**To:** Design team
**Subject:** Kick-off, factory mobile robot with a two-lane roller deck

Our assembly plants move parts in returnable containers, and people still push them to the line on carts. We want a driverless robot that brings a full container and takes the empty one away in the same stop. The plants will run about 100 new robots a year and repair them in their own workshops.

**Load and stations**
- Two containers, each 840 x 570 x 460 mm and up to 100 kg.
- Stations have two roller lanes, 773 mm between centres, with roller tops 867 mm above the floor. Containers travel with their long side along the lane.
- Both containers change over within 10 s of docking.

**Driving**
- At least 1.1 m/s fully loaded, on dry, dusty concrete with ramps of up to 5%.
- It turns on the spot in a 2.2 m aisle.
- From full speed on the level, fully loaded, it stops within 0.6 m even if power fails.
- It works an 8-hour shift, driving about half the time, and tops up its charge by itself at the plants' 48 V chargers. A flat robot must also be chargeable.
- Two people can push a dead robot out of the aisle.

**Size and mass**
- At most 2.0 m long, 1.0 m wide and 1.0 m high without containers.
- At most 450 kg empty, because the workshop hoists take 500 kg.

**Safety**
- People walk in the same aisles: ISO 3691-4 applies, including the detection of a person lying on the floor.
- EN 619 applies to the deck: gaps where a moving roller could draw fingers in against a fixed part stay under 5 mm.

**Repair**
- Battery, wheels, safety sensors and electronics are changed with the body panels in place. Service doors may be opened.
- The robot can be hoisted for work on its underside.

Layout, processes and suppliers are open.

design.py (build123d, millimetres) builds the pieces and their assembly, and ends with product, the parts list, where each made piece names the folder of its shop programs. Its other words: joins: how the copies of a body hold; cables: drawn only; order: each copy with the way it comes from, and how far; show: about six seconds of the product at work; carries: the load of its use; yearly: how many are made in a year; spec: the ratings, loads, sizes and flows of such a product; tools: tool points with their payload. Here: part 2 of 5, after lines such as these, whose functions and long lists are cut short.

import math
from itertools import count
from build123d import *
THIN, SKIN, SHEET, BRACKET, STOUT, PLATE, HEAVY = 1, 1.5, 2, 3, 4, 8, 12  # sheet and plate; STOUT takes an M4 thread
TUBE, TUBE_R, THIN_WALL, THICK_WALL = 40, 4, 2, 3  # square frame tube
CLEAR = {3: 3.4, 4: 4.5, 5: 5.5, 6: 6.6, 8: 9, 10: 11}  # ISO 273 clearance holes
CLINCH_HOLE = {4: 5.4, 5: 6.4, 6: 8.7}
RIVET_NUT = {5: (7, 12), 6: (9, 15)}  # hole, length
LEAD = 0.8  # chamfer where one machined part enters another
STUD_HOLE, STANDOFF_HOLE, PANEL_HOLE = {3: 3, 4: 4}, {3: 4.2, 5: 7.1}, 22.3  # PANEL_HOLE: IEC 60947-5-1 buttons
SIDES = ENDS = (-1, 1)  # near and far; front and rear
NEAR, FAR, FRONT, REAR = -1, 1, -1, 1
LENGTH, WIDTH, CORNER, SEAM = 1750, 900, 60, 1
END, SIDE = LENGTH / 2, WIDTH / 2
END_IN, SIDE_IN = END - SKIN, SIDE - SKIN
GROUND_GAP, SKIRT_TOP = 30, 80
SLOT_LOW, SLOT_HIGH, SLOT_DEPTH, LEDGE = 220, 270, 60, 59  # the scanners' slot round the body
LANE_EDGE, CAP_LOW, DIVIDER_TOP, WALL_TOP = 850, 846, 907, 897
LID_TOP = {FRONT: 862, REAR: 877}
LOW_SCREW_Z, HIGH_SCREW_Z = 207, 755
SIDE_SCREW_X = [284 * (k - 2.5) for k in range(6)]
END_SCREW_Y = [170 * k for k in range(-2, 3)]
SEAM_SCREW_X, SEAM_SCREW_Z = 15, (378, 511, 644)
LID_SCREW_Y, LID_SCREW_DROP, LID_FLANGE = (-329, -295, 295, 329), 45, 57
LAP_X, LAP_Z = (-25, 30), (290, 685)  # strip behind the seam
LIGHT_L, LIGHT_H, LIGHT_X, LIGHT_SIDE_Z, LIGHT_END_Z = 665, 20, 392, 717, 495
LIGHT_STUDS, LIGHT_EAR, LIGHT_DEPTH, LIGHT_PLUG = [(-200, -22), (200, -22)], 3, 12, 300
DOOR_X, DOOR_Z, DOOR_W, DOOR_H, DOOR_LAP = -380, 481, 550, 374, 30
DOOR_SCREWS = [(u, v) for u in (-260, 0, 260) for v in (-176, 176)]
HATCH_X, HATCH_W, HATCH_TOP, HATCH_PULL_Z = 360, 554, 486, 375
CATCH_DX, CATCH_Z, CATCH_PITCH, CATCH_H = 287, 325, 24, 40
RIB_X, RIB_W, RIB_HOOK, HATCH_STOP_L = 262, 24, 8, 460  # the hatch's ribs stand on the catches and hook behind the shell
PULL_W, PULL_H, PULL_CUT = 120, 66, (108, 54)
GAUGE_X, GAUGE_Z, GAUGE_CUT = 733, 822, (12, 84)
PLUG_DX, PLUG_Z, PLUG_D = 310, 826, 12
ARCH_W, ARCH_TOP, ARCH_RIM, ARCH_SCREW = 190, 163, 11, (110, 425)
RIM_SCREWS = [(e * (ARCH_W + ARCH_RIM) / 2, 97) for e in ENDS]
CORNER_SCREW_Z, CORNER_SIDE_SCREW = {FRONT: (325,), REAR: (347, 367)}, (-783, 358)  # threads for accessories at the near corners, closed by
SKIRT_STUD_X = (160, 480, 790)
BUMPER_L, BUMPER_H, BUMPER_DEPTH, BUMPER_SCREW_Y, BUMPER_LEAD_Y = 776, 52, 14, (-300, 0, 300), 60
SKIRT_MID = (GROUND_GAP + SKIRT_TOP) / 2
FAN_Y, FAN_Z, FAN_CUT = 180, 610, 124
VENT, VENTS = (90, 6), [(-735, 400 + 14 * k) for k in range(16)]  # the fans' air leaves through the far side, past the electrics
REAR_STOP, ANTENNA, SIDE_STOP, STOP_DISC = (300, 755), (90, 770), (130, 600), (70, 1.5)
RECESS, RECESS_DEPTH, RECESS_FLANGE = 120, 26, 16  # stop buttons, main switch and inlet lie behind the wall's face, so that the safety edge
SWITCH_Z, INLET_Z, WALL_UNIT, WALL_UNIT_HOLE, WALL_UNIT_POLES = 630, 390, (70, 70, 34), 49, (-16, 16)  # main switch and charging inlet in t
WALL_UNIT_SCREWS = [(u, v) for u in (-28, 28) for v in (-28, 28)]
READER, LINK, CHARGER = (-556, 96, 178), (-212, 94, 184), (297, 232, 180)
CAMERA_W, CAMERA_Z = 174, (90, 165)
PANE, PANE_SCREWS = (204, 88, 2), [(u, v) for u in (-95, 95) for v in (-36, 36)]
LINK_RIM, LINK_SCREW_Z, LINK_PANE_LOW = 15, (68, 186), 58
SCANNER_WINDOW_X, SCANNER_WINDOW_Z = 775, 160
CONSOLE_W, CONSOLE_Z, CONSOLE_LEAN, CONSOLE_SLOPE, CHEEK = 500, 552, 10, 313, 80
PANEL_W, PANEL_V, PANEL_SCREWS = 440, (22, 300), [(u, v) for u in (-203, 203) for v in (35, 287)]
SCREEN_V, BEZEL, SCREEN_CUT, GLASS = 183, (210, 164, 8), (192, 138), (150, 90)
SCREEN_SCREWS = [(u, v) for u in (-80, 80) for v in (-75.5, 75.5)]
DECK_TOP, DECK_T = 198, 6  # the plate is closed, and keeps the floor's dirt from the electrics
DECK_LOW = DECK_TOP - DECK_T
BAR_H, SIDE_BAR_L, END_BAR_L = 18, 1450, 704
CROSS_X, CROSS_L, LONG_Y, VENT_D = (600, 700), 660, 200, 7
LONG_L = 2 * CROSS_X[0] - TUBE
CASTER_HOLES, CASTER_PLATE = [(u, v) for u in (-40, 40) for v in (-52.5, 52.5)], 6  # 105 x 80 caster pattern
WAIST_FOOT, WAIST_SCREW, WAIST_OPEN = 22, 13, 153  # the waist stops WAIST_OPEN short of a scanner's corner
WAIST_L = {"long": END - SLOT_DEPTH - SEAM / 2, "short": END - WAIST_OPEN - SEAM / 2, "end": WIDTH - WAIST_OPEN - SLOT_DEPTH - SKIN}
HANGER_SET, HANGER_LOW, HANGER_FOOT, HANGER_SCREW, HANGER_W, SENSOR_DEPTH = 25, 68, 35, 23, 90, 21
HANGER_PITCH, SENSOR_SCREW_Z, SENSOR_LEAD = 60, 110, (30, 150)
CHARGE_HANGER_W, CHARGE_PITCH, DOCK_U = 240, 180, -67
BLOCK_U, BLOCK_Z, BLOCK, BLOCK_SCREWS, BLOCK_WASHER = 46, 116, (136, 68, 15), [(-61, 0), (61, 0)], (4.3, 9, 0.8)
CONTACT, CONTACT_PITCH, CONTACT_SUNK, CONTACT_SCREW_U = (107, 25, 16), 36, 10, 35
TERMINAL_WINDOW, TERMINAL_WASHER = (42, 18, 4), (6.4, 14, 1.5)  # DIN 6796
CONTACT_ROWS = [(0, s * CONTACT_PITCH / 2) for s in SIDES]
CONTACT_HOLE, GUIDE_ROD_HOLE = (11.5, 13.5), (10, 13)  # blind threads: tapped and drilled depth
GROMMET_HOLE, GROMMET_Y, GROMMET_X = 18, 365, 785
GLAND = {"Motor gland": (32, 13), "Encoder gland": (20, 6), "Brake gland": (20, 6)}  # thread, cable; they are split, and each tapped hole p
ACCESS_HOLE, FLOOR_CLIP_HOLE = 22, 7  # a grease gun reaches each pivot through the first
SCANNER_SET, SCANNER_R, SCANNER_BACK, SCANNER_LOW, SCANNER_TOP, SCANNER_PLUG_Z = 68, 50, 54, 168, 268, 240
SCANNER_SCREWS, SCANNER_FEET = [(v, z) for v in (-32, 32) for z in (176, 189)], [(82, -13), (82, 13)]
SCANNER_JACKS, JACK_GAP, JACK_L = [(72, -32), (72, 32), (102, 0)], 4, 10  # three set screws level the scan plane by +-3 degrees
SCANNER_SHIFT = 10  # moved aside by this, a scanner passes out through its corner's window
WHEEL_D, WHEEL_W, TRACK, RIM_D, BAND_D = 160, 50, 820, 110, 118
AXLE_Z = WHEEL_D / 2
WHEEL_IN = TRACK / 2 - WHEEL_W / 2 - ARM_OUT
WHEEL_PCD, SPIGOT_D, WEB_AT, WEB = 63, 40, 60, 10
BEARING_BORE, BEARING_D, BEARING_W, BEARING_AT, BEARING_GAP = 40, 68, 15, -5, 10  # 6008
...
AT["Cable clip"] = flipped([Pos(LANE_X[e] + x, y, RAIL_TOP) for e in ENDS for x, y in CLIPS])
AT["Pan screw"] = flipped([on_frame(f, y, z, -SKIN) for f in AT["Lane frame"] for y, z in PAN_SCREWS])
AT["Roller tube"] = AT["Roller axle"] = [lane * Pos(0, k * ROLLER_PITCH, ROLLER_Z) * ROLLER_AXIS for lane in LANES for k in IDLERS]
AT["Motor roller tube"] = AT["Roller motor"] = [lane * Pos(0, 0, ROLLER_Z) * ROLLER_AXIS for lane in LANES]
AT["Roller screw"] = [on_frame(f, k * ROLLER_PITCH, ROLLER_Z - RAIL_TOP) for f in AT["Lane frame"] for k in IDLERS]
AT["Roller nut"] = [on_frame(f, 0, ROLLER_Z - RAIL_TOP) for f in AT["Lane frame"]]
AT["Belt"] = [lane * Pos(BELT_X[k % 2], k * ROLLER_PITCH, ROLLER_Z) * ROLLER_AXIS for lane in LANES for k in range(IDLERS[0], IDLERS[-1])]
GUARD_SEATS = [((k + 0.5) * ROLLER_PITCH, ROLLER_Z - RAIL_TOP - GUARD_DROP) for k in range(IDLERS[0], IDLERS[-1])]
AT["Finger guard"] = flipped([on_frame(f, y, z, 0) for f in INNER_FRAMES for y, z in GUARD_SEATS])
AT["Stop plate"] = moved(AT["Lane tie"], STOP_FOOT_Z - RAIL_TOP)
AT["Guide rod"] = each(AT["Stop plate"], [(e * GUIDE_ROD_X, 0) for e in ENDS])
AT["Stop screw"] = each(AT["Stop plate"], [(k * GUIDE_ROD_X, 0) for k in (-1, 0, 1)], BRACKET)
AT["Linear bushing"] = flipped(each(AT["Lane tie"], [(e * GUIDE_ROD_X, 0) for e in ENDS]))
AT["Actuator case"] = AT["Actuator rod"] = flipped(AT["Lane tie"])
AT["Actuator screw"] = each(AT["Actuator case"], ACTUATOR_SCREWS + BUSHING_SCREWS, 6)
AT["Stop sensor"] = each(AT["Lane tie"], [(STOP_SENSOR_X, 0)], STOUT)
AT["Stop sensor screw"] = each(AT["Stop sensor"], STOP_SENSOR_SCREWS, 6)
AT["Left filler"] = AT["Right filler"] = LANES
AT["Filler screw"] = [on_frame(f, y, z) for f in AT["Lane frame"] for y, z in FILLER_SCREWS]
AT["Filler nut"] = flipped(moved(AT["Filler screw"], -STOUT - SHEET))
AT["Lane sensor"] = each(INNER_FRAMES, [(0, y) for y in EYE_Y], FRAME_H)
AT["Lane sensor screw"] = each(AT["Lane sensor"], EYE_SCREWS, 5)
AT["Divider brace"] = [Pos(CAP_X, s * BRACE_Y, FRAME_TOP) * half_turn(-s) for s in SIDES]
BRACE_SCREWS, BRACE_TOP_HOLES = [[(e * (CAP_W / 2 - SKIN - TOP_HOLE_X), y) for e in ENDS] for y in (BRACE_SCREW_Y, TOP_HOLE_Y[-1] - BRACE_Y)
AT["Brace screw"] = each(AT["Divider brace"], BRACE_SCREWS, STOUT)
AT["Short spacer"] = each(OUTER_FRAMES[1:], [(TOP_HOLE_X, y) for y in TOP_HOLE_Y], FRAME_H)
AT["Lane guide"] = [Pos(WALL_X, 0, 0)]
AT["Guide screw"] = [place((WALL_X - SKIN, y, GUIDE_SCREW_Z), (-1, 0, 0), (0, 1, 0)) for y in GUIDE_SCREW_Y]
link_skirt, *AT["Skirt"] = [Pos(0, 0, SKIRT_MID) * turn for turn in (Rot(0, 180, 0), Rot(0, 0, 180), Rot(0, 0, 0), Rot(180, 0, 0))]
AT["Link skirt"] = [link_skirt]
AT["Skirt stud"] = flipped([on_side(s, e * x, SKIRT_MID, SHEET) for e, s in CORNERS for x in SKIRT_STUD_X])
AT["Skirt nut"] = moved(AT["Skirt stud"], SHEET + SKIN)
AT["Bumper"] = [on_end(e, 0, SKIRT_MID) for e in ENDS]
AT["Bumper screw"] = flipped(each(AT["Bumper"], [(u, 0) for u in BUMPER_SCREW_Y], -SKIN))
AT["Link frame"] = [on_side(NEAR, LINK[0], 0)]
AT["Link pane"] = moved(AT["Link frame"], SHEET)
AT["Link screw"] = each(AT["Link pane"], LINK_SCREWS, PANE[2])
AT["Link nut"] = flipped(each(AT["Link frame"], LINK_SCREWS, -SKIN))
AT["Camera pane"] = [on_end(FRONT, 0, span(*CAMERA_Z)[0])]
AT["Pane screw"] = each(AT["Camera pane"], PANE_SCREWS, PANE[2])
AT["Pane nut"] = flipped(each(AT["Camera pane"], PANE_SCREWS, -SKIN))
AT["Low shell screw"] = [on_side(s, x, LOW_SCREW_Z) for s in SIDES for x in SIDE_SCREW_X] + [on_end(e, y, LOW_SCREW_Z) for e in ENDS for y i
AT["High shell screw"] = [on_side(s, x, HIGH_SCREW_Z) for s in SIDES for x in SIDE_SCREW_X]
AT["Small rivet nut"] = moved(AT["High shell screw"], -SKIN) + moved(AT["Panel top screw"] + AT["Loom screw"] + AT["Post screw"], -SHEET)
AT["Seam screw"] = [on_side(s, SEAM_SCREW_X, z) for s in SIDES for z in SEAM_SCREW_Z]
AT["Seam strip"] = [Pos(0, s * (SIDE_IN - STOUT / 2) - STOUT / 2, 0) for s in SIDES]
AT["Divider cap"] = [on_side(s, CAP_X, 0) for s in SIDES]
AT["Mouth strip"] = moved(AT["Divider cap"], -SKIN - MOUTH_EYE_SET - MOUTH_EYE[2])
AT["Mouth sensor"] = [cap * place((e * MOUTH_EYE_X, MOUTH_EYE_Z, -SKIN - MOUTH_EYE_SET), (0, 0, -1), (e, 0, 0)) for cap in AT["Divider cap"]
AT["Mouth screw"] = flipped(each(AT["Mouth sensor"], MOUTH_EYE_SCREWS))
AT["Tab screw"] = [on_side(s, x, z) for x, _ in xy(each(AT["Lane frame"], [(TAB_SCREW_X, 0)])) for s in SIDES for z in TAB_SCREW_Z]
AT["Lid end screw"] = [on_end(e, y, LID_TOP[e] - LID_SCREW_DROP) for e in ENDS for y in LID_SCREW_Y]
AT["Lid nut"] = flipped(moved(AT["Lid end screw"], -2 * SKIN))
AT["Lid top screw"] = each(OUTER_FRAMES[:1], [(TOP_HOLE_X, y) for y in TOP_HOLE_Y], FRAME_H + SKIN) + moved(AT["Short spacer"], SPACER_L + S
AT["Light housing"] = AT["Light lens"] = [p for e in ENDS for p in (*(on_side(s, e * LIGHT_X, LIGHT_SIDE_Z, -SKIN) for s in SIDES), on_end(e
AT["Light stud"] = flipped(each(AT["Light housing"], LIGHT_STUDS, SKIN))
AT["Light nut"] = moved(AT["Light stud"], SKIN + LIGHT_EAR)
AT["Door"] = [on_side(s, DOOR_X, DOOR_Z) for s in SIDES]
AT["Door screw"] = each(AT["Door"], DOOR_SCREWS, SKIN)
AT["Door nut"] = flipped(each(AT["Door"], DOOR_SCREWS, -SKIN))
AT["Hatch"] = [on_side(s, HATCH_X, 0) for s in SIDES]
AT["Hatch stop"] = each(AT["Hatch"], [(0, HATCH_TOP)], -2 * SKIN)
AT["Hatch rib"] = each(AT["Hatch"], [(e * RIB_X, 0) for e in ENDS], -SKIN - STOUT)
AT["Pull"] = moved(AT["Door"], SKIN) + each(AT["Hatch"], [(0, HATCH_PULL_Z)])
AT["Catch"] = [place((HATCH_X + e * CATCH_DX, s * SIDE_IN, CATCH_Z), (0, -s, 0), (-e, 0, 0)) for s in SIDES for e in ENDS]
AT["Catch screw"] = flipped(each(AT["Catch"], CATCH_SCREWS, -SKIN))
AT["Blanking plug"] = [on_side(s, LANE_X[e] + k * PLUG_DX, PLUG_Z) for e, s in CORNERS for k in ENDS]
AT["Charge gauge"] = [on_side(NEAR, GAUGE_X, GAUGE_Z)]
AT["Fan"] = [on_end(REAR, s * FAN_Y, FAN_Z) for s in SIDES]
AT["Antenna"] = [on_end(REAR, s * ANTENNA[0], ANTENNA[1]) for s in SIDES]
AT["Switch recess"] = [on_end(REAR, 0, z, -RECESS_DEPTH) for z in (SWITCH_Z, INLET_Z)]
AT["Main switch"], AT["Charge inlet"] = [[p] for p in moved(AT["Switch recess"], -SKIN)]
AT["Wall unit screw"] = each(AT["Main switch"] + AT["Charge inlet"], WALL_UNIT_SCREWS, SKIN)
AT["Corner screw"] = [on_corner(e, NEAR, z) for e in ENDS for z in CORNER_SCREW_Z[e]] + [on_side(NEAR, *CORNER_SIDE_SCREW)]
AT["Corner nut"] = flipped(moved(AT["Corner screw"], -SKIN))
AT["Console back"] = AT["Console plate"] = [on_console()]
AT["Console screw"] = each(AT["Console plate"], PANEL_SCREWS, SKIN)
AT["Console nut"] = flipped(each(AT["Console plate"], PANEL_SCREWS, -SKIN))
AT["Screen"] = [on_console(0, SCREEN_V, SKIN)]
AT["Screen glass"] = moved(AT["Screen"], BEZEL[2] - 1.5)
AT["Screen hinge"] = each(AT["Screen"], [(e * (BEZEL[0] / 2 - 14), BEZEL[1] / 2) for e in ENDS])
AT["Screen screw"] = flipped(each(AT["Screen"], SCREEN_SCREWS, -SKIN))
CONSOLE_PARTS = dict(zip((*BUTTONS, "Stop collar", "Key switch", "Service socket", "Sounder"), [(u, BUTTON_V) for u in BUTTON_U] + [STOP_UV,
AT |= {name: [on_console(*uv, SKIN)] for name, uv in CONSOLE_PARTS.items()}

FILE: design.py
AT["Stop disc"] = AT["Button recess"] = [on_end(REAR, s * REAR_STOP[0], REAR_STOP[1], -RECESS_DEPTH) for s in SIDES] + [on_side(FAR, *SIDE_STOP, -RECESS_DEPTH)]
AT["Stop button"] = moved(AT["Stop collar"], 1.5) + moved(AT["Stop disc"], STOP_DISC[1])
AT["Panel nut"] = flipped(moved([AT[name][0] for name in CONSOLE_PARTS] + AT["Antenna"] + AT["Stop disc"], -SKIN))

# the load: a returnable container in the rear lane
AT["Container"] = AT["Container rim"] = [Pos(BOX_X, 0, ROLLER_TOP)]
AT["Container corner"] = [AT["Container"][0] * Pos(e * BOX[0] / 2, s * BOX[1] / 2, BOX[2]) * Rot(0, 0, 90 * k) for k, (e, s) in enumerate(((-1, -1), (1, -1), (1, 1), (-1, 1)))]
BOX_ENDS = [AT["Container"][0] * place((0, s * BOX[1] / 2, 0), (0, s, 0), (-s, 0, 0)) for s in SIDES]
AT["Rope handle"] = each(BOX_ENDS, [(0, HANDLE_Z)])
AT["Card frame"] = AT["Card pocket"] = each(BOX_ENDS, [CARD_AT])
AT["Tag frame"] = each(BOX_ENDS, [TAG_AT])

# The screws of casters, pivot lugs, swing arms, spring rods, motors, wheels, rollers, stops, wall stays and charging contacts are set with thread-locking compound.
SCREWS = {
    "Caster screw": "ISO4762 M10x16", "Foot screw": "ISO4762 M8x16", "Flange screw": "ISO4762 M8x35", "Rod top screw": "ISO4762 M8x20", "Rod end screw": "ISO4762 M8x16",
    "Wheel screw": "ISO4762 M6x20", "Motor screw": "ISO4762 M6x20", "Roller screw": "ISO7380 M8x16", "Tie screw": "ISO7380 M6x12",
    "Lug screw": "ISO4762 M10x25", "Out-stop screw": "ISO4762 M6x8", "Battery screw": "ISO7380 M6x10",
    **dict.fromkeys(("Keeper screw", "Terminal screw"), "ISO4762 M6x12"),
    **dict.fromkeys(("Contact screw", "Lane screw", "Bracket screw"), "ISO7380 M6x16"),
    **dict.fromkeys(("Brace screw", "Tray screw", "Panel foot screw"), "ISO7380 M6x8"),
    **dict.fromkeys(("Panel top screw", "Loom screw", "High shell screw", "Post screw"), "ISO7380 M5x12"),
    **dict.fromkeys(("Scanner screw", "Gyro screw", "Strap screw", "Stop screw"), "ISO7380 M5x10"),
    **dict.fromkeys(("Hanger screw", "Bumper screw", "Low shell screw", "Ledge screw"), "ISO7380 M5x8"),
    **dict.fromkeys(("Unit screw", "Catch screw", "Wall unit screw", "Coupler screw", "Link screw"), "ISO7380 M4x8"),
    **dict.fromkeys(("Sensor screw", "Filler screw"), "ISO7380 M4x10"),
    **dict.fromkeys(("Actuator screw", "Stop sensor screw"), "ISO4762 M4x10"),
    **dict.fromkeys(("DIN rail screw", "Pan screw", "Seam screw", "Tab screw", "Lid end screw", "Lid top screw", "Door screw", "Console screw",
                     "Duct screw", "Loom tray screw", "Pane screw", "Corner screw", "Rim screw"), "ISO7380 M4x6"),
    "Waist screw": "ISO7380 M5x6", "Block screw": "ISO7380 M4x20",
    "Lane sensor screw": "ISO4762 M3x8", "Screen screw": "ISO7380 M3x8", "Board screw": "ISO7380 M3x6", "Mouth screw": "ISO7380 M3x16"}


# ================================================================ chassis
def make_chassis_plate():
    x, y, c = END_IN - 0.5, SIDE_IN - 0.5, CORNER - 1
    through = ("z", DECK_LOW, DECK_TOP)
    with BuildPart() as part:
        prism(*through, [(c - x, -y), (x - c, -y), (x, c - y), (x, y - c), (x - c, y), (c - x, y), (-x, y - c), (-x, c - y)])
        back, half = SCANNER_BACK + STOUT + 5, SCANNER_R + SCANNER_SHIFT + 2
        for frame in AT["Scanner body"]:
            prism(*through, [(-2 * half, -half), (back, -half, 4), (back, half, 4), (-2 * half, half)], CUT, frame)
        window(*through, *LUG_SLOT, 5, xy(AT["Lug screw"]))
        holes(*through, GROMMET_HOLE, xy(AT["Grommet"]))
        holes(*through, ACCESS_HOLE, xy(AT["Access plug"]))
        holes(*through, FLOOR_CLIP_HOLE, xy(AT["Floor clip"]))
        for name, (d, _) in GLAND.items():
            holes(*through, d, xy(AT[name]))
        holes(*through, CLEAR[8], xy(AT["Spring rod"]))
        holes(*through, DOWEL_D, xy(AT["Dowel"]))
        holes(*through, 8, xy(AT["Foot screw"]))
        holes(*through, 6, xy(AT["Bracket screw"] + AT["Tray screw"] + AT["Panel foot screw"]))
        holes(*through, 5, xy(AT["Waist screw"] + AT["Hanger screw"] + AT["Gyro screw"] + AT["Strap screw"]))
    return part.part


def cover_bar(length, screws):
    with BuildPart() as part:
        slab("z", -PLATE, 0, length, BAR_H)
        holes("z", -PLATE, 0, 5, [(u, 0) for u in screws])
    return part.part


def make_side_bar():
    return cover_bar(SIDE_BAR_L, SIDE_SCREW_X)


def make_end_bar():
    return cover_bar(END_BAR_L, END_SCREW_Y)


def square_tube(length, wall):
    slab("x", -length / 2, length / 2, TUBE, TUBE, TUBE_R)
    window("x", -length / 2, length / 2, TUBE - 2 * wall, TUBE - 2 * wall, TUBE_R - wall)


def make_cross_tube():
    with BuildPart() as part:
        square_tube(CROSS_L, THIN_WALL)
    return part.part


def make_long_tube():
    with BuildPart() as part:
        square_tube(LONG_L, THIN_WALL)
        holes("z", -TUBE / 2, 0, VENT_D)
    return part.part


def make_caster_pad():
    with BuildPart() as part:
        slab("z", 0, HEAVY, 120, 136, 8)
        holes("z", 0, HEAVY, 10, CASTER_HOLES)
    return part.part


def lug_outline(top):
    return [(-LUG_W[0] / 2, top), (-LUG_W[1] / 2, -LUG_FOOT, 22), (LUG_W[1] / 2, -LUG_FOOT, 22), (LUG_W[0] / 2, top)]


def make_pivot_lug():
    """Screwed under the chassis plate. z = 0 is its thrust face."""
    bore, screws = PIN_D / 2, [(u, LUG_T / 2) for u in LUG_SCREW_X]
    with BuildPart() as part:
        prism("z", 0, LUG_T, lug_outline(LUG_TOP))
        turned([(0, 0), (bore + LEAD, 0), (bore, LEAD), (bore, LUG_T), (0, LUG_T)], CUT)
        holes("z", 0, LUG_T, 6, KEEPER_HOLES)
        holes("y", LUG_TOP, LUG_TOP - LUG_HOLE[0], 10, screws)
        holes("y", LUG_TOP, LUG_TOP - LUG_HOLE[1], 8.5, screws)
    return part.part


def waist_strip(kind):
    with BuildPart() as part:
        bent("x", -WAIST_L[kind] / 2, WAIST_L[kind] / 2, [(-WAIST_FOOT, 0), (SKIN, 0), (SKIN, SLOT_HIGH - DECK_TOP)], SKIN)
        holes("z", 0, SKIN, CLEAR[5], waist_screws(kind))
    return part.part


def make_long_waist():
    return waist_strip("long")


def make_short_waist():
    return waist_strip("short")


def make_end_waist():
    return waist_strip("end")


def hanging_angle(width, low, t=STOUT):
    """An angle under the chassis plate: its outer face is z = 0, and y is the height above the floor."""
    bent("x", -width / 2, width / 2, [(low, 0), (DECK_LOW, 0), (DECK_LOW, -HANGER_FOOT)], -t)


def make_arch_plate():
    x, y = ARCH_SCREW
    with BuildPart() as part:
        hanging_angle(2 * x + 50, GROUND_GAP, BRACKET)
        window("z", -BRACKET, 0, ARCH_W, 2 * ARCH_TOP, 4)
        holes("z", -BRACKET, 0, 4, RIM_SCREWS)
        holes("y", DECK_LOW - BRACKET, DECK_LOW, CLEAR[5], [(e * x, y - SIDE_IN) for e in ENDS])
    return part.part


def sensor_seat(u):
    holes("z", -STOUT, 0, 4, shifted(SENSOR_SCREWS, u, 0))
    holes("z", -STOUT, 0, 18, shifted([SENSOR_LEAD], u, 0))


def make_hanger():
    with BuildPart() as part:
        hanging_angle(HANGER_W, HANGER_LOW)
        sensor_seat(0)
        holes("y", DECK_LOW - STOUT, DECK_LOW, CLEAR[5], [(e * HANGER_PITCH / 2, -HANGER_SCREW) for e in ENDS])
    return part.part


def make_charge_hanger():
    with BuildPart() as part:
        hanging_angle(CHARGE_HANGER_W, HANGER_LOW)
        sensor_seat(DOCK_U)
        window("z", -STOUT, 0, 2 * CONTACT_SCREW_U + 26, CONTACT_PITCH + 26, 8, [(BLOCK_U, BLOCK_Z)])
        holes("z", -STOUT, 0, 4, shifted(BLOCK_SCREWS, BLOCK_U, BLOCK_Z))
        holes("y", DECK_LOW - STOUT, DECK_LOW, CLEAR[5], [(e * CHARGE_PITCH / 2, -HANGER_SCREW) for e in ENDS])
    return part.part


CONTACT_POCKET = (CONTACT[0] + 6, CONTACT[1] + 0.4, 3.5)  # length, width, corner radius


def make_charge_block():
    w, h, t = BLOCK
    with BuildPart() as part:
        slab("z", 0, t, w, h)
        window("z", t - CONTACT_SUNK, t, *CONTACT_POCKET, CONTACT_ROWS)
        window("z", 0, t, *TERMINAL_WINDOW, CONTACT_ROWS)  # each cable's lug is screwed straight onto the brass
        holes("z", 0, t, CLEAR[6], [(e * CONTACT_SCREW_U, v) for e in ENDS for _, v in CONTACT_ROWS])
        holes("z", 0, t, CLEAR[4], BLOCK_SCREWS)
    return part.part


def blind_thread(d, depth, drilled, at=((0, 0),), z=0, way=1):
    """A tapped hole from the face at z, with the rest of its drilled hole."""
    core = {5: 4.2, 6: 5, 8: 6.8}[d]
    holes("z", z, z + way * depth, d, at)
    holes("z", z, z + way * drilled, core, at)


def make_charge_contact():
    w, h, t = CONTACT
    with BuildPart() as part:
        slab("z", 0, t, w, h)
        blind_thread(6, *CONTACT_HOLE, [(k * CONTACT_SCREW_U, 0) for k in (-1, 0, 1)])
    return part.part

def make_scanner_bracket():
    """Stands on the chassis plate on three jack screws, and two screws lock it. It comes out with its scanner, with the shells left on."""
    top, tail, half = DECK_TOP + JACK_GAP + STOUT, SCANNER_JACKS[-1][0] + 9, 42
    with BuildPart() as part:
        bent("y", -half, half, [(SCANNER_BACK, SCANNER_LOW), (SCANNER_BACK, top), (tail, top)], -STOUT)
        chamfer(part.edges().filter_by(Axis.Z).group_by(Axis.X)[-1], 28)
        holes("x", SCANNER_BACK, SCANNER_BACK + STOUT, CLEAR[5], SCANNER_SCREWS)
        holes("z", top - STOUT, top, CLEAR[6], SCANNER_FEET)
        holes("z", top - STOUT, top, 6, SCANNER_JACKS)
    return part.part


# ================================================================ drive module
def make_swing_arm():
    seat, r, nose, tail = SPRING_SEAT_Z - PLATE - AXLE_Z, FLANGE_D / 2, PIVOT_X - 35, SPRING_X + 12
    bore = SEAT_D / 2
    with BuildPart() as part:
        prism("z", 0, HEAVY, [(nose, -36, 25), (-40, -r, 60), (40, -r, 60), (tail, -38, 6), (tail, seat), (SPRING_X - 32, seat, 10), (40, r, 40), (-40, r, 60), (nose, 36, 25)])
        turned([(0, 0), (bore + LEAD, 0), (bore, LEAD), (bore, HEAVY - LEAD), (bore + LEAD, HEAVY), (0, HEAVY)], CUT)
        holes("z", 0, HEAVY, CLEAR[8], circle_of(6, FLANGE_PCD))
        holes("z", 0, HEAVY, BOSS_D + 0.3, [(PIVOT_X, 0)])
    return part.part


def sleeve(bore, outside, length, c):
    """A ring with all four edges chamfered."""
    i, o = bore / 2, outside / 2
    with BuildPart() as part:
        turned([(i + c, 0), (o - c, 0), (o, c), (o, length - c), (o - c, length), (i + c, length), (i, length - c), (i, c)])
    return part.part


def make_pivot_boss():
    with BuildPart() as part:
        add(sleeve(BUSH_D, BOSS_D, BOSS_L, LEAD))
        holes("y", 0, BOSS_D / 2, 6, [(0, BOSS_L / 2)])  # for the grease nipple
    return part.part


def make_spring_seat():
    with BuildPart() as part:
        slab("z", -PLATE, 0, SPRING_D + 6, SPRING_PITCH + SPRING_D + 6, 12)
        holes("z", -PLATE, 0, ROD_STEM + 6, [(0, s * SPRING_PITCH / 2) for s in SIDES])
    return part.part


BUSH_BORE, BUSH_FIT, PIN_FIT = PIN_D + 0.07, BUSH_D + 0.06, PIN_D - 0.03  # pressing the bush in closes its bore by 0.04


def make_pivot_bush():
    i, o, (flange, t) = BUSH_BORE / 2, BUSH_FIT / 2, BUSH_FLANGE
    with BuildPart() as part:
        turned([(i + LEAD, -BUSH_L), (o - LEAD, -BUSH_L), (o, LEAD - BUSH_L), (o, 0), (flange / 2, 0), (flange / 2, t), (i + LEAD, t), (i, t - LEAD), (i, LEAD - BUSH_L)])
    return part.part


PIN_L, PIN_GROOVE_AT = PIN_Y[1] - PIN_Y[0], KEEPER_Y - 0.2 - PIN_Y[0]


def make_pivot_pin():
    r, root, a, b = PIN_FIT / 2, PIN_GROOVE[0] / 2, PIN_GROOVE_AT, PIN_GROOVE_AT + PIN_GROOVE[1]
    with BuildPart() as part:
        turned([(0, 0), (r - LEAD, 0), (r, LEAD), (r, a), (root, a), (root, b), (r, b), (r, PIN_L - LEAD), (r - LEAD, PIN_L), (0, PIN_L)])
    return part.part


def make_keeper():
    v, h = span(PIN_GROOVE[0] / 2 + 0.1, 36)
    with BuildPart() as part:
        slab("z", 0, BRACKET, 58, h, 3, [(0, v)])
        holes("z", 0, BRACKET, CLEAR[6], KEEPER_HOLES)
    return part.part


def make_spring_rod():
    r, stem = ROD_D / 2, ROD_STEM / 2
    with BuildPart() as part:
        turned([(0, 0), (stem - LEAD, 0), (stem, LEAD), (stem, STEM_L), (r - LEAD, STEM_L), (r, STEM_L + LEAD), (r, ROD_L - LEAD), (r - LEAD, ROD_L), (0, ROD_L)])
        blind_thread(8, *ROD_HOLE)
        blind_thread(8, *ROD_HOLE, z=ROD_L, way=-1)
    return part.part


def ring(bore, outside, h):
    with BuildPart() as part:
        boss("z", 0, h, outside)
        holes("z", 0, h, bore)
    return part.part


def make_spring():
    return ring(SPRING_D - 2 * SPRING_WIRE, SPRING_D, SPRING_L)


def make_stop_ring():
    return ring(ROD_STEM - 0.4, RING_D, RING_H)


SEAT_FIT, SHOULDER_D, SPIGOT_L = SEAT_D - 0.04, 62, 8


def make_bearing_housing():
    bore, groove, (g0, g1) = BEARING_D / 2, BORE_GROOVE[0] / 2, (BEARING_END, BEARING_END + BORE_GROOVE[1])
    seat, flange, nose = SEAT_FIT / 2, FLANGE_D / 2, NOSE_D / 2
    with BuildPart() as part:
        turned([(SHOULDER_D / 2, -SPIGOT_L), (seat - LEAD, -SPIGOT_L), (seat, LEAD - SPIGOT_L), (seat, 0), (flange, 0), (flange, HEAVY - LEAD), (flange - LEAD, HEAVY),
                (nose, HEAVY), (nose, NOSE_END - LEAD), (nose - LEAD, NOSE_END), (bore + LEAD, NOSE_END), (bore, NOSE_END - LEAD),
                (bore, g1), (groove, g1), (groove, g0), (bore, g0), (bore, BEARING_AT), (SHOULDER_D / 2, BEARING_AT)])
        holes("z", 0, HEAVY, CLEAR[8], circle_of(6, FLANGE_PCD))
    return part.part


JOURNAL_FIT, SPIGOT_FIT = BEARING_BORE + 0.01, SPIGOT_D - 0.04  # k5 in the bearings, a slip fit in the wheel


def make_axle():
    journal, root, land, flange, spigot = JOURNAL_FIT / 2, SHAFT_GROOVE[0] / 2, SEAL_BORE / 2, AXLE_FLANGE[0] / 2, SPIGOT_FIT / 2
    groove, back = BEARING_AT - SHAFT_GROOVE[1], WEB_AT - AXLE_FLANGE[1]
    with BuildPart() as part:
        turned([(SHAFT_D / 2 + LEAD, AXLE_START), (journal - LEAD, AXLE_START), (journal, AXLE_START + LEAD), (journal, groove), (root, groove), (root, BEARING_AT),
                (journal, BEARING_AT), (journal, BEARING_END), (land - LEAD, BEARING_END), (land, BEARING_END + LEAD), (land, back), (flange, back), (flange, WEB_AT),
                (spigot, WEB_AT), (spigot, AXLE_END - LEAD), (spigot - LEAD, AXLE_END), (RELIEF_D / 2, AXLE_END), (RELIEF_D / 2, SHAFT_END), (SHAFT_D / 2, SHAFT_END), (SHAFT_D / 2, AXLE_START + LEAD)])
        window("z", AXLE_START, SHAFT_END, KEYWAY_TO, KEY_W, at=[(KEYWAY_TO / 2, 0)])
        holes("z", back, WEB_AT, 6, circle_of(6, WHEEL_PCD))
    return part.part


INNER_SPACER, OUTER_SPACER = (BEARING_BORE + 0.3, 47), (SHOULDER_D, BEARING_D - 0.3)


def make_inner_spacer():
    return ring(*INNER_SPACER, BEARING_GAP)


def make_outer_spacer():
    return ring(*OUTER_SPACER, BEARING_GAP)


RIM_FIT, RIM_BORE, RIM_LIP, DISH = RIM_D + 0.09, 92, (116, 3), (96, 84)  # pressed into the tyre's steel band
RIM_IN, RIM_SHOULDER, RIM_OUT = WHEEL_IN - 9, WHEEL_IN + WHEEL_W, WHEEL_IN + WHEEL_W + RIM_LIP[1]


def make_wheel_hub():
    """The tyre's band lies between the lip and a circlip."""
    rim, bore, lip, spigot, root, groove = RIM_FIT / 2, RIM_BORE / 2, RIM_LIP[0] / 2, SPIGOT_D / 2, RIM_GROOVE[0] / 2, WHEEL_IN - RIM_GROOVE[1]
    with BuildPart() as part:
        turned([(bore, RIM_IN), (rim - LEAD, RIM_IN), (rim, RIM_IN + LEAD), (rim, groove), (root, groove), (root, WHEEL_IN), (rim, WHEEL_IN), (rim, RIM_SHOULDER), (lip, RIM_SHOULDER),
                (lip, RIM_OUT - LEAD), (lip - LEAD, RIM_OUT), (DISH[0] / 2, RIM_OUT), (DISH[1] / 2, WEB_AT + WEB), (spigot, WEB_AT + WEB), (spigot, WEB_AT + LEAD), (spigot + LEAD, WEB_AT), (bore, WEB_AT)])
        holes("z", WEB_AT, WEB_AT + WEB, CLEAR[6], circle_of(6, WHEEL_PCD))
    return part.part


# ================================================================ upper frame and trays
POST_L, BEAM_L = RAIL_LOW - DECK_TOP - PLATE, 2 * RAIL_Y - TUBE


def make_foot():
    with BuildPart() as part:
        slab("z", 0, PLATE, *FOOT, 6)
        holes("z", 0, PLATE, CLEAR[8], [(e * FOOT_PITCH / 2, 0) for e in ENDS])
        holes("z", 0, PLATE, DOWEL_D + 0.3)  # takes a dowel and vents the post
    return part.part


def make_post():
    """+x points down. Drilled through both walls, so that it takes a wall stay on either face."""
    with BuildPart() as part:
        square_tube(POST_L, THIN_WALL)
        holes("z", -TUBE / 2, TUBE / 2, RIVET_NUT[5][0], [(RAIL_LOW - POST_L / 2 - POST_SCREW_Z, y) for y in POST_SCREW_Y])
    return part.part


def make_wall_stay():
    """Screwed to a post's face, x = 0; its foot reaches over the waist to an upper shell's ledge. It serves either hand."""
    (length, foot, h), slot = WALL_STAY, (STAY_SLOT, CLEAR[5], CLEAR[5] / 2 - 0.01)
    with BuildPart() as part:
        bent("y", -length / 2, length / 2, [(0, h), (0, 0), (foot, 0)], SHEET)
        window("x", 0, SHEET, *slot, [(s * (WALL_STAY_Y - POST_Y + y), POST_SCREW_Z - WALL_STAY_Z) for s in SIDES for y in POST_SCREW_Y])
        window("z", 0, SHEET, *slot, [(LEDGE_SCREW[0], s * LEDGE_SCREW[1]) for s in SIDES])
    return part.part


def make_beam():
    with BuildPart() as part:
        square_tube(BEAM_L, THICK_WALL)
        holes("z", -TUBE / 2, 0, RIVET_NUT[5][0], [(-PANEL_SCREW_Y, 0)] + [(s * y, 0) for _, y in LOOM_SCREWS for s in SIDES])
    return part.part


def make_rail():
    """Drilled through both side walls, so that it serves either side."""
    with BuildPart() as part:
        square_tube(RAIL_L, THICK_WALL)
        holes("y", -TUBE / 2, TUBE / 2, RIVET_NUT[5][0], [(x, 0) for x in SIDE_SCREW_X])
        holes("z", 0, TUBE / 2, RIVET_NUT[6][0], [(x, 0) for x, y in xy(AT["Lane screw"]) if y < 0])
    return part.part


def make_stop_backer():
    """Stands on a rail, close behind a stop plate. y is the height above the floor."""
    x = BACKER_W / 2
    with BuildPart() as part:
        prism("z", 0, PLATE, [(-x, RAIL_TOP), (x, RAIL_TOP), (x - 20, BACKER_TOP, 6), (20 - x, BACKER_TOP, 6)])
    return part.part


def make_lifting_lug():
    """Closes a rail's end. y is the height above the floor."""
    z, h = span(RAIL_LOW, LIFT_TOP)
    with BuildPart() as part:
        slab("z", 0, PLATE, LIFT_W, h, 6, [(0, z)])
        holes("z", 0, PLATE, LIFT_HOLE, [(0, LIFT_TOP - LIFT_W / 2)])
    return part.part


def make_loom_hanger():
    """Hangs from a beam and carries a loom tray."""
    leg, lip = LOOM_Y
    with BuildPart() as part:
        bent("x", -12.5, 12.5, [(leg - 45, RAIL_LOW), (leg, RAIL_LOW), (leg, LOOM_Z), (lip, LOOM_Z), (lip, LOOM_Z + 24)], -SHEET)
        holes("z", RAIL_LOW - SHEET, RAIL_LOW, CLEAR[5], LOOM_SCREWS)
        holes("z", LOOM_Z - SHEET, LOOM_Z, CLEAR[4], [(0, LOOM_MID)])
    return part.part


def make_loom_tray():
    """Carries cables over the battery to the rear: signals on the near side, 48 V on the far side."""
    length, w, h = LOOM_TRAY
    with BuildPart() as part:
        bent("x", -length / 2, length / 2, [(-w / 2, h), (-w / 2, 0), (w / 2, 0), (w / 2, h)], THIN)
        window("z", 0, THIN, 10, 4, 1, [(140 * i, 30 * k) for i in range(-2, 3) for k in (-1, 0, 1)])  # for cable ties
        holes("z", 0, THIN, CLINCH_HOLE[4], [(e * POST_X[2] / 2, 0) for e in ENDS])
    return part.part


def make_battery_tray():
    """Reaches to the hatch. Flared lips lead the pack in, until its ears land on the two posts."""
    x, front, z, (flare, lead) = BATTERY[0] / 2 + TRAY_PLAY, -BATTERY[1] / 2, BATTERY_Z, TRAY_FLARE
    lip, root, (ear, ear_h) = z + TRAY_LIP, TRAY_MOUTH + lead, (BATTERY_EARS[0] / 2 + 4, BATTERY_EARS[1])
    low, high = z + (BATTERY[2] - ear_h) / 2, z + (BATTERY[2] + ear_h) / 2
    back = ("y", TRAY_BACK, TRAY_BACK + SHEET)
    with BuildPart() as part:
        bent("y", root, TRAY_BACK - 6, [(-x, lip), (-x, z), (x, z), (x, lip)], -SHEET)
        slab("z", z - SHEET, z, 2 * (x - SHEET), lead, at=[(0, root - lead / 2)])
        bent("x", 8 - x, x - 8, [(TRAY_BACK - 12, z), (TRAY_BACK, z), (TRAY_BACK, z + COUPLER_Z + 25)], -SHEET)
        for s in SIDES:
            bent("z", z + 2 * SHEET, lip, [(s * x, root + 5), (s * x, root - 6), (s * (x + flare), TRAY_MOUTH + 3)], s * SHEET)
            prism("x", s * x, s * (x + SHEET), [(front + 2 * SHEET, lip), (front + 2 * SHEET, high), (front + 40, high, 10), (front + 140, lip)])
            bent("z", low, high, [(s * x, front + 20), (s * x, front), (s * ear, front)], s * SHEET)
        window("z", z - SHEET, z, 300, 230, 20, [(0, sum(BEARER_Y) / 2)])
        window(*back, COUPLER[0] + 2, COUPLER[1] + 2, 3, [(0, z + COUPLER_Z)])
        for u in (0, CHARGE_FUSE_X):
            holes(*back, CLINCH_HOLE[4], shifted(COUPLER_SCREWS, u, z + COUPLER_Z))
        holes("y", front, front + SHEET, CLINCH_HOLE[6], shifted(BATTERY_SCREWS, 0, z))
        holes("z", z - SHEET, z, CLINCH_HOLE[6], OUT_STOPS)
    return part.part


def make_tray_bearer():
    y, foot, low, top = BEARER_W / 2, BEARER_W / 2 + BEARER_FOOT, DECK_TOP + SHEET, BATTERY_Z - SHEET
    with BuildPart() as part:
        bent("x", -BEARER_L / 2, BEARER_L / 2, [(-foot, low), (-y, low), (-y, top), (y, top), (y, low), (foot, low)], -SHEET)
        window("y", -y, y, 120, 44, 12, [(150 * k, (DECK_TOP + top) / 2) for k in (-1, 0, 1)])
        holes("z", DECK_TOP, low, CLEAR[6], TRAY_SCREWS)
    return part.part


def make_electrical_plate():
    t = SHEET / 2
    xz = lambda *names: [(p.position.X, p.position.Z) for name in names for p in AT[name]]
    with BuildPart() as part:
        bent("x", *PANEL_X, [(PANEL_FLANGE, DECK_TOP), (-t, DECK_TOP), (-t, RAIL_LOW - SHEET), (-PANEL_FLANGE, RAIL_LOW - SHEET)], -SHEET)
        holes("y", -t, t, CLINCH_HOLE[4], xz("Plate nut"))
        holes("y", -t, t, STANDOFF_HOLE[3], xz("Standoff"))
        holes("z", DECK_TOP, DECK_TOP + SHEET, CLEAR[6], xy(AT["Panel foot screw"]))
        holes("z", RAIL_LOW - SHEET, RAIL_LOW, CLEAR[5], xy(AT["Panel top screw"]))
    return part.part

def make_light_board():
    with BuildPart() as part:
        slab("z", 0, BOARD[2], *BOARD[:2], BOARD_CORNER)
        holes("z", 0, BOARD[2], 3.2, BOARD_HOLES)
    return part.part


# ================================================================ roller deck
def make_lane_frame():
    """The lane's side is x = 0; flanges and end tabs point away from it."""
    fold, top, roller = 2 * STOUT, FRAME_TOP_L / 2, ROLLER_Z - RAIL_TOP
    with BuildPart() as part:
        bent("y", fold - SIDE_IN, SIDE_IN - fold, [(FRAME_FLANGE, 0), (0, 0), (0, FRAME_H - fold)], -STOUT)
        bent("y", -top, top, [(0, fold), (0, FRAME_H), (FRAME_FLANGE, FRAME_H)], -STOUT)
        for s in SIDES:
            bent("z", fold + 3, FRAME_H, [(0, s * (top + 4)), (0, s * SIDE_IN), (FRAME_FLANGE - 3, s * SIDE_IN)], -s * STOUT)
            holes("y", s * SIDE_IN, s * (SIDE_IN - STOUT), 4, [(TAB_SCREW_X, z - RAIL_TOP) for z in TAB_SCREW_Z])
            holes("x", 0, STOUT, CLEAR[6], [(s * (TIE_Y + v), z) for v, z in TIE_SCREWS])
            holes("z", 0, STOUT, CLEAR[6], [(FRAME_BOLT_X, s * RAIL_Y)])
        holes("x", 0, STOUT, CLEAR[8], [(k * ROLLER_PITCH, roller) for k in IDLERS])
        z, h = span(roller - STUB[0] / 2, FRAME_H)
        window("x", 0, STUB[1] + 2, STUB_FLATS + 0.4, h, at=[(0, z)])  # the motor roller drops in, and its flats take the torque
        holes("x", 0, STOUT, 4, PAN_SCREWS)
        holes("x", 0, STOUT, CLEAR[4], FILLER_SCREWS)
        window("x", 0, STOUT, *GUARD_CUT, 1, GUARD_SEATS)
        holes("z", FRAME_H - STOUT, FRAME_H, 6, [(TOP_HOLE_X, s * (BRACE_Y + BRACE_SCREW_Y)) for s in SIDES])
        holes("z", FRAME_H - STOUT, FRAME_H, 4, [(TOP_HOLE_X, y) for y in TOP_HOLE_Y])
        holes("z", FRAME_H - STOUT, FRAME_H, 3, [(TOP_HOLE_X, y + s * EYE_PITCH / 2) for y in EYE_Y for s in SIDES])
    return part.part


def make_lane_tie():
    """Spaces a lane's frames and carries its stop; +y is outward."""
    x, y, fold = LANE_W / 2, TIE_W / 2, 2 * STOUT
    with BuildPart() as part:
        bent("y", fold + 3 - y, y, [(-x, 35), (-x, 0), (x, 0), (x, 35)], STOUT)
        bent("x", fold - x, x - fold, [(-y, 22), (-y, 0), (0, 0)], STOUT)
        holes("x", -x, x, CLINCH_HOLE[6], TIE_SCREWS)
        holes("z", 0, STOUT, 14, [(k * GUIDE_ROD_X, 0) for k in (-1, 0, 1)] + [(STOP_SENSOR_X, 0)])
        holes("z", 0, STOUT, 4, BUSHING_SCREWS + ACTUATOR_SCREWS + shifted(STOP_SENSOR_SCREWS, STOP_SENSOR_X, 0))
    return part.part


def make_lane_pan():
    """Keeps dirt and fingers out of the body below the rollers."""
    x = LANE_W / 2
    with BuildPart() as part:
        bent("y", -PAN_L / 2, PAN_L / 2, [(-x, 24), (-x, 0), (x, 0), (x, 24)], SKIN)
        holes("x", -x, x, CLEAR[4], PAN_SCREWS)
        holes("z", 0, SKIN, CLIP_HOLE, sorted({(s * x, s * y) for x, y in CLIPS for s in SIDES}))
    return part.part


def filler():
    """Follows the end roller and its belt head, flush with the shell's edge, and is notched for the stop plate. +x points to the divider."""
    x, fold, roller, outer = LANE_W / 2, 2 * SHEET, IDLERS[-1] * ROLLER_PITCH, SIDE_IN - 0.5
    tube, head, neck, (tab_w, tab_h) = roller + ROLLER_D / 2 + FILLER_GAP, roller + HEAD_D / 2 + FILLER_GAP, ROLLER_L / 2 - HEAD_L, FILLER_TAB
    top = ("z", LANE_EDGE - SHEET, LANE_EDGE)
    bent("y", tube, tube + tab_w, [(-x, LANE_EDGE - tab_h), (-x, LANE_EDGE), (x, LANE_EDGE), (x, LANE_EDGE - tab_h)], -SHEET)
    bent("x", fold + 2 - x, x - fold - 2, [(tube, LANE_EDGE), (outer, LANE_EDGE), (outer, LANE_EDGE - FILLER_LEG)], -SHEET)
    prism(*top, [(neck - 3, tube), (neck, head), (ROLLER_L / 2, head), (ROLLER_L / 2, tube)])
    window(*top, STOP_W + 4, 2 * (STOP_Y + BACKER_GAP + 1 - roller), 1, [(0, roller)])
    holes("x", -x, x, CLINCH_HOLE[4], [(FILLER_SCREW_Y, z) for z in FILLER_SCREW_Z])


def make_left_filler():
    with BuildPart() as part:
        filler()
    return part.part


def make_right_filler():
    with BuildPart() as part:
        filler()
        mirror(about=Plane.XZ, mode=Mode.REPLACE)
    return part.part


def make_divider_brace():
    """Stands across the divider on both lanes' frames, and takes the blow of a load that slides in a hard stop."""
    x, fold = CAP_W / 2 - SKIN, 2 * STOUT
    with BuildPart() as part:
        bent("x", 0.3 - x, x - 0.3, [(-BRACE_FLANGE, 0), (STOUT, 0), (STOUT, BRACE_H - fold - 2)], STOUT)
        bent("x", 2 - x, x - 2, [(0, fold), (0, BRACE_H), (BRACE_FLANGE, BRACE_H)], -STOUT)
        holes("z", 0, STOUT, CLEAR[6], BRACE_SCREWS)
        holes("z", BRACE_H - STOUT, BRACE_H, 4, BRACE_TOP_HOLES)
    return part.part


def make_stop_plate():
    y, h = STOP_Y - TIE_Y, STOP_TOP - STOP_FOOT_Z
    with BuildPart() as part:
        bent("x", -STOP_W / 2, STOP_W / 2, [(-15, 0), (y, 0), (y, h)], BRACKET, 4)
        fillet(part.edges().filter_by(Axis.Y).group_by(Axis.Z)[-1], 8)
        holes("z", 0, BRACKET, CLEAR[5], [(k * GUIDE_ROD_X, 0) for k in (-1, 0, 1)])
    return part.part


def make_guide_rod():
    with BuildPart() as part:
        boss("z", -GUIDE_ROD_L, 0, GUIDE_ROD_D)
        blind_thread(5, *GUIDE_ROD_HOLE, way=-1)
    return part.part


GUIDE_L, GUIDE_H, GUIDE_PILOT = 2 * SIDE_IN - 1, 35, 2.7


def make_lane_guide():
    with BuildPart() as part:
        slab("x", 0, GUIDE_T, GUIDE_L, GUIDE_H, at=[(0, WALL_TOP - GUIDE_H / 2)])
        holes("x", 0, GUIDE_T, GUIDE_PILOT, [(y, GUIDE_SCREW_Z) for y in GUIDE_SCREW_Y])
    return part.part


# ================================================================ shells and covers
FOLD = 2 * SKIN  # what a bend takes of each face


def shell_wall(e, low, high):
    """Half of the body's outline: two sides, two cut-off corners and an end."""
    half = [(SEAM / 2, SIDE), (END - CORNER, SIDE), (END, SIDE - CORNER)]
    bent("z", low, high, [(e * x, -y) for x, y in half] + [(e * x, y) for x, y in half[::-1]], e * SKIN)


def shell_ledge(e, z, up, open_corner):
    """The flanges that form the scanner slot's floor (up = -1) or ceiling (up = 1)."""
    x, y, root = END - CORNER - FOLD, SIDE - CORNER - FOLD, z + up * 10
    stop = {s: WAIST_OPEN - 16 - CORNER - FOLD if open_corner and s == e else 0 for s in SIDES}
    for s in SIDES:
        bent("x", e * SEAM / 2, e * (x - stop[s]), [(s * (SIDE - LEDGE), z), (s * SIDE, z), (s * SIDE, root)], s * up * SKIN)
        if not stop[s]:
            corner, half = Pos(e * (END - CORNER / 2), s * (SIDE - CORNER / 2)) * Rot(0, 0, math.degrees(math.atan2(s, e))), 39
            bent("y", -half, half, [(-FOLD - 1, z), (0, z), (0, root)], up * SKIN, frame=corner)
            prism("z", z, z + up * SKIN, [(-FOLD - 1, -half), (-FOLD - 1, half), (-FOLD - 31, half - 30), (-FOLD - 31, 30 - half)], frame=corner)
    bent("y", stop[NEAR] - y, y - stop[FAR], [(e * (END - LEDGE), z), (e * END, z), (e * END, root)], e * up * SKIN)


def lower_shell(e):
    sides, end, flat = ("y", -SIDE, SIDE), ("x", e * END_IN, e * END), SIDE - CORNER - FOLD
    shell_wall(e, GROUND_GAP, SLOT_LOW - FOLD)
    shell_ledge(e, SLOT_LOW, -1, True)
    window(*sides, ARCH_W + 2 * ARCH_RIM, 2 * (ARCH_TOP + ARCH_RIM), 3)
    prism("z", SCANNER_WINDOW_Z, SLOT_LOW, [(e * x, e * y) for x, y in ((SCANNER_WINDOW_X, SIDE), (SCANNER_WINDOW_X, flat), (END, flat), (END, SIDE))], CUT)
    holes(*sides, CLEAR[5], [(x, LOW_SCREW_Z) for x in SIDE_SCREW_X if e * x > 0])
    holes(*sides, CLEAR[4], [(e * x, SKIRT_MID) for x in SKIRT_STUD_X])
    holes(*end, CLEAR[5], [(y, LOW_SCREW_Z) for y in END_SCREW_Y] + [(y, SKIRT_MID) for y in BUMPER_SCREW_Y])
    holes(*end, 12, [(-e * BUMPER_LEAD_Y, SKIRT_MID)])


def low_opening(x, w, top):
    z, h = span(SKIRT_TOP, top)
    window("y", -SIDE, -SIDE_IN, w, h, 4, [(x, z)])


def make_lower_front_shell():
    z, h = span(*CAMERA_Z)
    with BuildPart() as part:
        lower_shell(FRONT)
        low_opening(*READER)
        low_opening(*LINK)
        holes("y", -SIDE, -SIDE_IN, CLINCH_HOLE[4], shifted(LINK_SCREWS, LINK[0], 0))
        window("x", -END, -END_IN, CAMERA_W, h, 3, [(0, z)])
        holes("x", -END, -END_IN, CLINCH_HOLE[4], shifted(PANE_SCREWS, 0, z))
    return part.part


def make_lower_rear_shell():
    with BuildPart() as part:
        lower_shell(REAR)
        low_opening(*CHARGER)
    return part.part


def light_slot(axis, a, b, u, z):
    window(axis, a, b, LIGHT_L, LIGHT_H, 4, [(u, z)])
    holes(axis, a, b, STUD_HOLE[4], shifted(LIGHT_STUDS, u, z))


def upper_shell(e):
    sides, end, top = ("y", -SIDE, SIDE), ("x", e * END_IN, e * END), LID_TOP[e]
    outer, inner = LANE_X[e] + e * LANE_W / 2, LANE_X[e] - e * LANE_W / 2
    cap = inner + e * (SKIN + 0.5)
    shell_wall(e, SLOT_HIGH + FOLD, top)
    shell_ledge(e, SLOT_HIGH, 1, False)
    holes("z", SLOT_HIGH, SLOT_HIGH + SKIN, STANDOFF_HOLE[5], [(x, y) for x, y in xy(AT["Ledge standoff"]) if e * x > 0])
    prism(*sides, [(0, CAP_LOW), (cap, CAP_LOW), (cap, LANE_EDGE), (outer, LANE_EDGE, 3), (outer, top), (0, top)], CUT)
    light_slot(*sides, e * LIGHT_X, LIGHT_SIDE_Z)
    light_slot(*end, 0, LIGHT_END_Z)
    holes(*sides, CLEAR[5], [(x, HIGH_SCREW_Z) for x in SIDE_SCREW_X if e * x > 0])
    holes(*sides, CLEAR[4], [(outer + e * TAB_SCREW_X, z) for z in TAB_SCREW_Z] + [(inner - e * TAB_SCREW_X, TAB_SCREW_Z[0])])
    holes(*sides, PLUG_D, [(LANE_X[e] + k * PLUG_DX, PLUG_Z) for k in ENDS])
    holes(*end, CLEAR[4], [(y, top - LID_SCREW_DROP) for y in LID_SCREW_Y])
    holes("z", -SKIN - 1, 1, CLINCH_HOLE[4], [(0, z) for z in CORNER_SCREW_Z[e]], on_corner(e, NEAR, 0))


def make_upper_front_shell():
    y, top = CONSOLE_W / 2, LID_TOP[FRONT]
    with BuildPart() as part:
        upper_shell(FRONT)
        window("y", -SIDE, SIDE, DOOR_W - 2 * DOOR_LAP, DOOR_H - 2 * DOOR_LAP, 10, [(DOOR_X, DOOR_Z)])
        holes("y", -SIDE, SIDE, CLINCH_HOLE[4], shifted(DOOR_SCREWS, DOOR_X, DOOR_Z))
        holes("y", -SIDE, -SIDE_IN, CLINCH_HOLE[4], [CORNER_SIDE_SCREW])
        window("y", SIDE_IN, SIDE, *VENT, 2.5, VENTS)
        window("x", -END, -END_IN, CONSOLE_W + 2 * FOLD, 2 * (top - CONSOLE_Z), at=[(0, top)])
        for s in SIDES:  # cheeks of the console's recess
            bent("z", CONSOLE_Z + FOLD, top - SKIN, [(-END, s * (y + 10)), (-END, s * y), (CHEEK - END, s * y)], s * SKIN)
    return part.part

def make_upper_rear_shell():
    end = ("x", END_IN, END)
    with BuildPart() as part:
        upper_shell(REAR)
        window("y", -SIDE, SIDE, HATCH_W, 2 * (HATCH_TOP - SLOT_HIGH), 3, [(HATCH_X, SLOT_HIGH)])
        holes("y", -SIDE, SIDE, CLEAR[4], [(HATCH_X + e * CATCH_DX, CATCH_Z + k * CATCH_PITCH / 2) for e in ENDS for k in ENDS])
        holes("y", -SIDE, SIDE, CLEAR[4], [(SEAM_SCREW_X, z) for z in SEAM_SCREW_Z])
        window("y", -SIDE, -SIDE_IN, *GAUGE_CUT, 1, [(GAUGE_X, GAUGE_Z)])
        window("y", SIDE_IN, SIDE, RECESS, RECESS, 4, [SIDE_STOP])
        window(*end, RECESS, RECESS, 4, [(s * REAR_STOP[0], REAR_STOP[1]) for s in SIDES] + [(0, SWITCH_Z), (0, INLET_Z)])
        window(*end, FAN_CUT, FAN_CUT, 2, [(s * FAN_Y, FAN_Z) for s in SIDES])
        holes(*end, PANEL_HOLE, [(s * ANTENNA[0], ANTENNA[1]) for s in SIDES])
    return part.part


def recess():
    """A pan behind a window in the shell, spot-welded on by two flanges. z = 0 is its floor."""
    half, top = RECESS / 2, RECESS_DEPTH - SKIN
    flat = half - SKIN - 0.5
    bent("y", -flat, flat, [(-half - RECESS_FLANGE, top), (-half, top), (-half, 0), (half, 0), (half, top), (half + RECESS_FLANGE, top)], -SKIN)
    bent("x", -flat, flat, [(-half, top), (-half, 0), (half, 0), (half, top)], -SKIN)


def make_button_recess():
    with BuildPart() as part:
        recess()
        holes("z", -SKIN, 0, PANEL_HOLE)
    return part.part


def make_switch_recess():
    with BuildPart() as part:
        recess()
        holes("z", -SKIN, 0, WALL_UNIT_HOLE)
        holes("z", -SKIN, 0, CLEAR[4], WALL_UNIT_SCREWS)
    return part.part


def make_seam_strip():
    (x, w), (z, h) = span(*LAP_X), span(*LAP_Z)
    with BuildPart() as part:
        slab("y", 0, STOUT, w, h, 3, [(x, z)])
        holes("y", 0, STOUT, 4, [(SEAM_SCREW_X, z) for z in SEAM_SCREW_Z])
    return part.part


def make_hatch_stop():
    with BuildPart() as part:
        slab("z", 0, SKIN, HATCH_STOP_L, 24, 3, [(0, 5)])
    return part.part


def make_hatch_rib():
    """y is the height above the floor."""
    z, h = span(CATCH_Z + CATCH_H / 2, HATCH_TOP + RIB_HOOK)
    with BuildPart() as part:
        slab("z", 0, STOUT, RIB_W, h, 3, [(0, z)])
    return part.part


def make_skirt():
    """Lies on a side and its corner; turned over, it fits the other hand. z = 0 is its middle."""
    run, h = CORNER - 1, SKIRT_TOP - GROUND_GAP
    with BuildPart() as part:
        bent("z", -h / 2, h / 2, [(ARCH_W / 2 + ARCH_RIM, -SIDE), (END - CORNER, -SIDE), (END - CORNER + run, run - SIDE)], -SHEET, FOLD)
        holes("y", -SIDE - SHEET, -SIDE, STUD_HOLE[4], [(x, 0) for x in SKIRT_STUD_X])
    return part.part


def make_link_skirt():
    """The near front skirt, which lies turned over; the lower screws of the data link's pane pass through it."""
    with BuildPart() as part:
        add(make_skirt())
        holes("y", -SIDE - SHEET, -SIDE, CLEAR[4], [(u - LINK[0], SKIRT_MID - z) for u, z in LINK_SCREWS if z < SKIRT_TOP])
    return part.part


def make_link_frame():
    """As thick as the skirt, so that the pane lies flat on both."""
    _, w, top = LINK
    x, high = w / 2 + LINK_RIM, top + LINK_RIM
    with BuildPart() as part:
        prism("z", 0, SHEET, [(-x, SKIRT_TOP + 0.5), (-w / 2, SKIRT_TOP + 0.5), (-w / 2, top, 8), (w / 2, top, 8), (w / 2, SKIRT_TOP + 0.5), (x, SKIRT_TOP + 0.5), (x, high, 5), (-x, high, 5)])
        holes("z", 0, SHEET, CLEAR[4], [(u, z) for u, z in LINK_SCREWS if z > SKIRT_TOP])
    return part.part


def make_link_pane():
    _, w, top = LINK
    z, h = span(LINK_PANE_LOW, top + LINK_RIM)
    with BuildPart() as part:
        slab("z", 0, PANE[2], w + 2 * LINK_RIM, h, 5, [(0, z)])
        holes("z", 0, PANE[2], CLEAR[4], LINK_SCREWS)
    return part.part


def make_camera_pane():
    with BuildPart() as part:
        slab("z", 0, PANE[2], *PANE[:2], 3)
        holes("z", 0, PANE[2], CLEAR[4], PANE_SCREWS)
    return part.part


def make_door():
    with BuildPart() as part:
        slab("z", 0, SKIN, DOOR_W, DOOR_H, 5)
        window("z", 0, SKIN, *PULL_CUT, 2)
        holes("z", 0, SKIN, CLEAR[4], DOOR_SCREWS)
    return part.part


def make_hatch():
    """Hooked in at the top, and swung shut onto its magnets. y is the height above the floor."""
    x = HATCH_W / 2 - 1.5
    with BuildPart() as part:
        bent("x", -x, x, [(HATCH_TOP - 1.5, 0), (SLOT_HIGH, 0), (SLOT_HIGH, -LEDGE)], SKIN)
        fillet(part.edges().filter_by(Axis.Z).group_by(Axis.Y)[-1], 3)
        window("z", -SKIN, 0, *PULL_CUT, 2, [(0, HATCH_PULL_Z)])
    return part.part


def make_console_back():
    x = CONSOLE_W / 2
    with BuildPart() as part:
        bent("y", 0, CONSOLE_SLOPE, [(-x, -20), (-x, 0), (x, 0), (x, -20)], -SKIN)
        for s in SIDES:  # the flanges begin above the shell's edge
            prism("x", s * (x - FOLD), s * x, [(0, 0), (2 * FOLD, 0), (2 * FOLD, -20), (0, -20)], CUT)
        window("z", -SKIN, 0, PANEL_W - 60, 232, 8, [(0, 164)])
        holes("z", -SKIN, 0, CLINCH_HOLE[4], PANEL_SCREWS)
    return part.part


def make_console_plate():
    v, h = span(*PANEL_V)
    with BuildPart() as part:
        slab("z", 0, SKIN, PANEL_W, h, 5, [(0, v)])
        window("z", 0, SKIN, *SCREEN_CUT, 1, [(0, SCREEN_V)])
        holes("z", 0, SKIN, CLEAR[3], shifted(SCREEN_SCREWS, 0, SCREEN_V))
        holes("z", 0, SKIN, PANEL_HOLE, CONSOLE_PARTS.values())
        holes("z", 0, SKIN, CLEAR[4], PANEL_SCREWS)
    return part.part


def lid(e, edge, flanges):
    """Lies flush inside the shell, from its end to x = edge; flanges hang behind the end wall."""
    top, y, x = LID_TOP[e], SIDE_IN - 0.5, END_IN - FOLD
    corner = END_IN + SIDE_IN - CORNER - 0.5
    prism("z", top - SKIN, top, [(edge, -y), (e * (corner - y), -y), (e * x, x - corner), (e * x, corner - x), (e * (corner - y), y), (edge, y)])
    for a, b in flanges:
        bent("y", a, b, [(e * (x - 5), top), (e * END_IN, top), (e * END_IN, top - LID_FLANGE)], -e * SKIN)
    holes("x", e * (END_IN - SKIN), e * END_IN, CLINCH_HOLE[4], [(y, top - LID_SCREW_DROP) for y in LID_SCREW_Y])
    holes("z", top - SKIN, top, CLEAR[4], [(LANE_X[e] + e * (LANE_W / 2 + TOP_HOLE_X), y) for y in TOP_HOLE_Y])
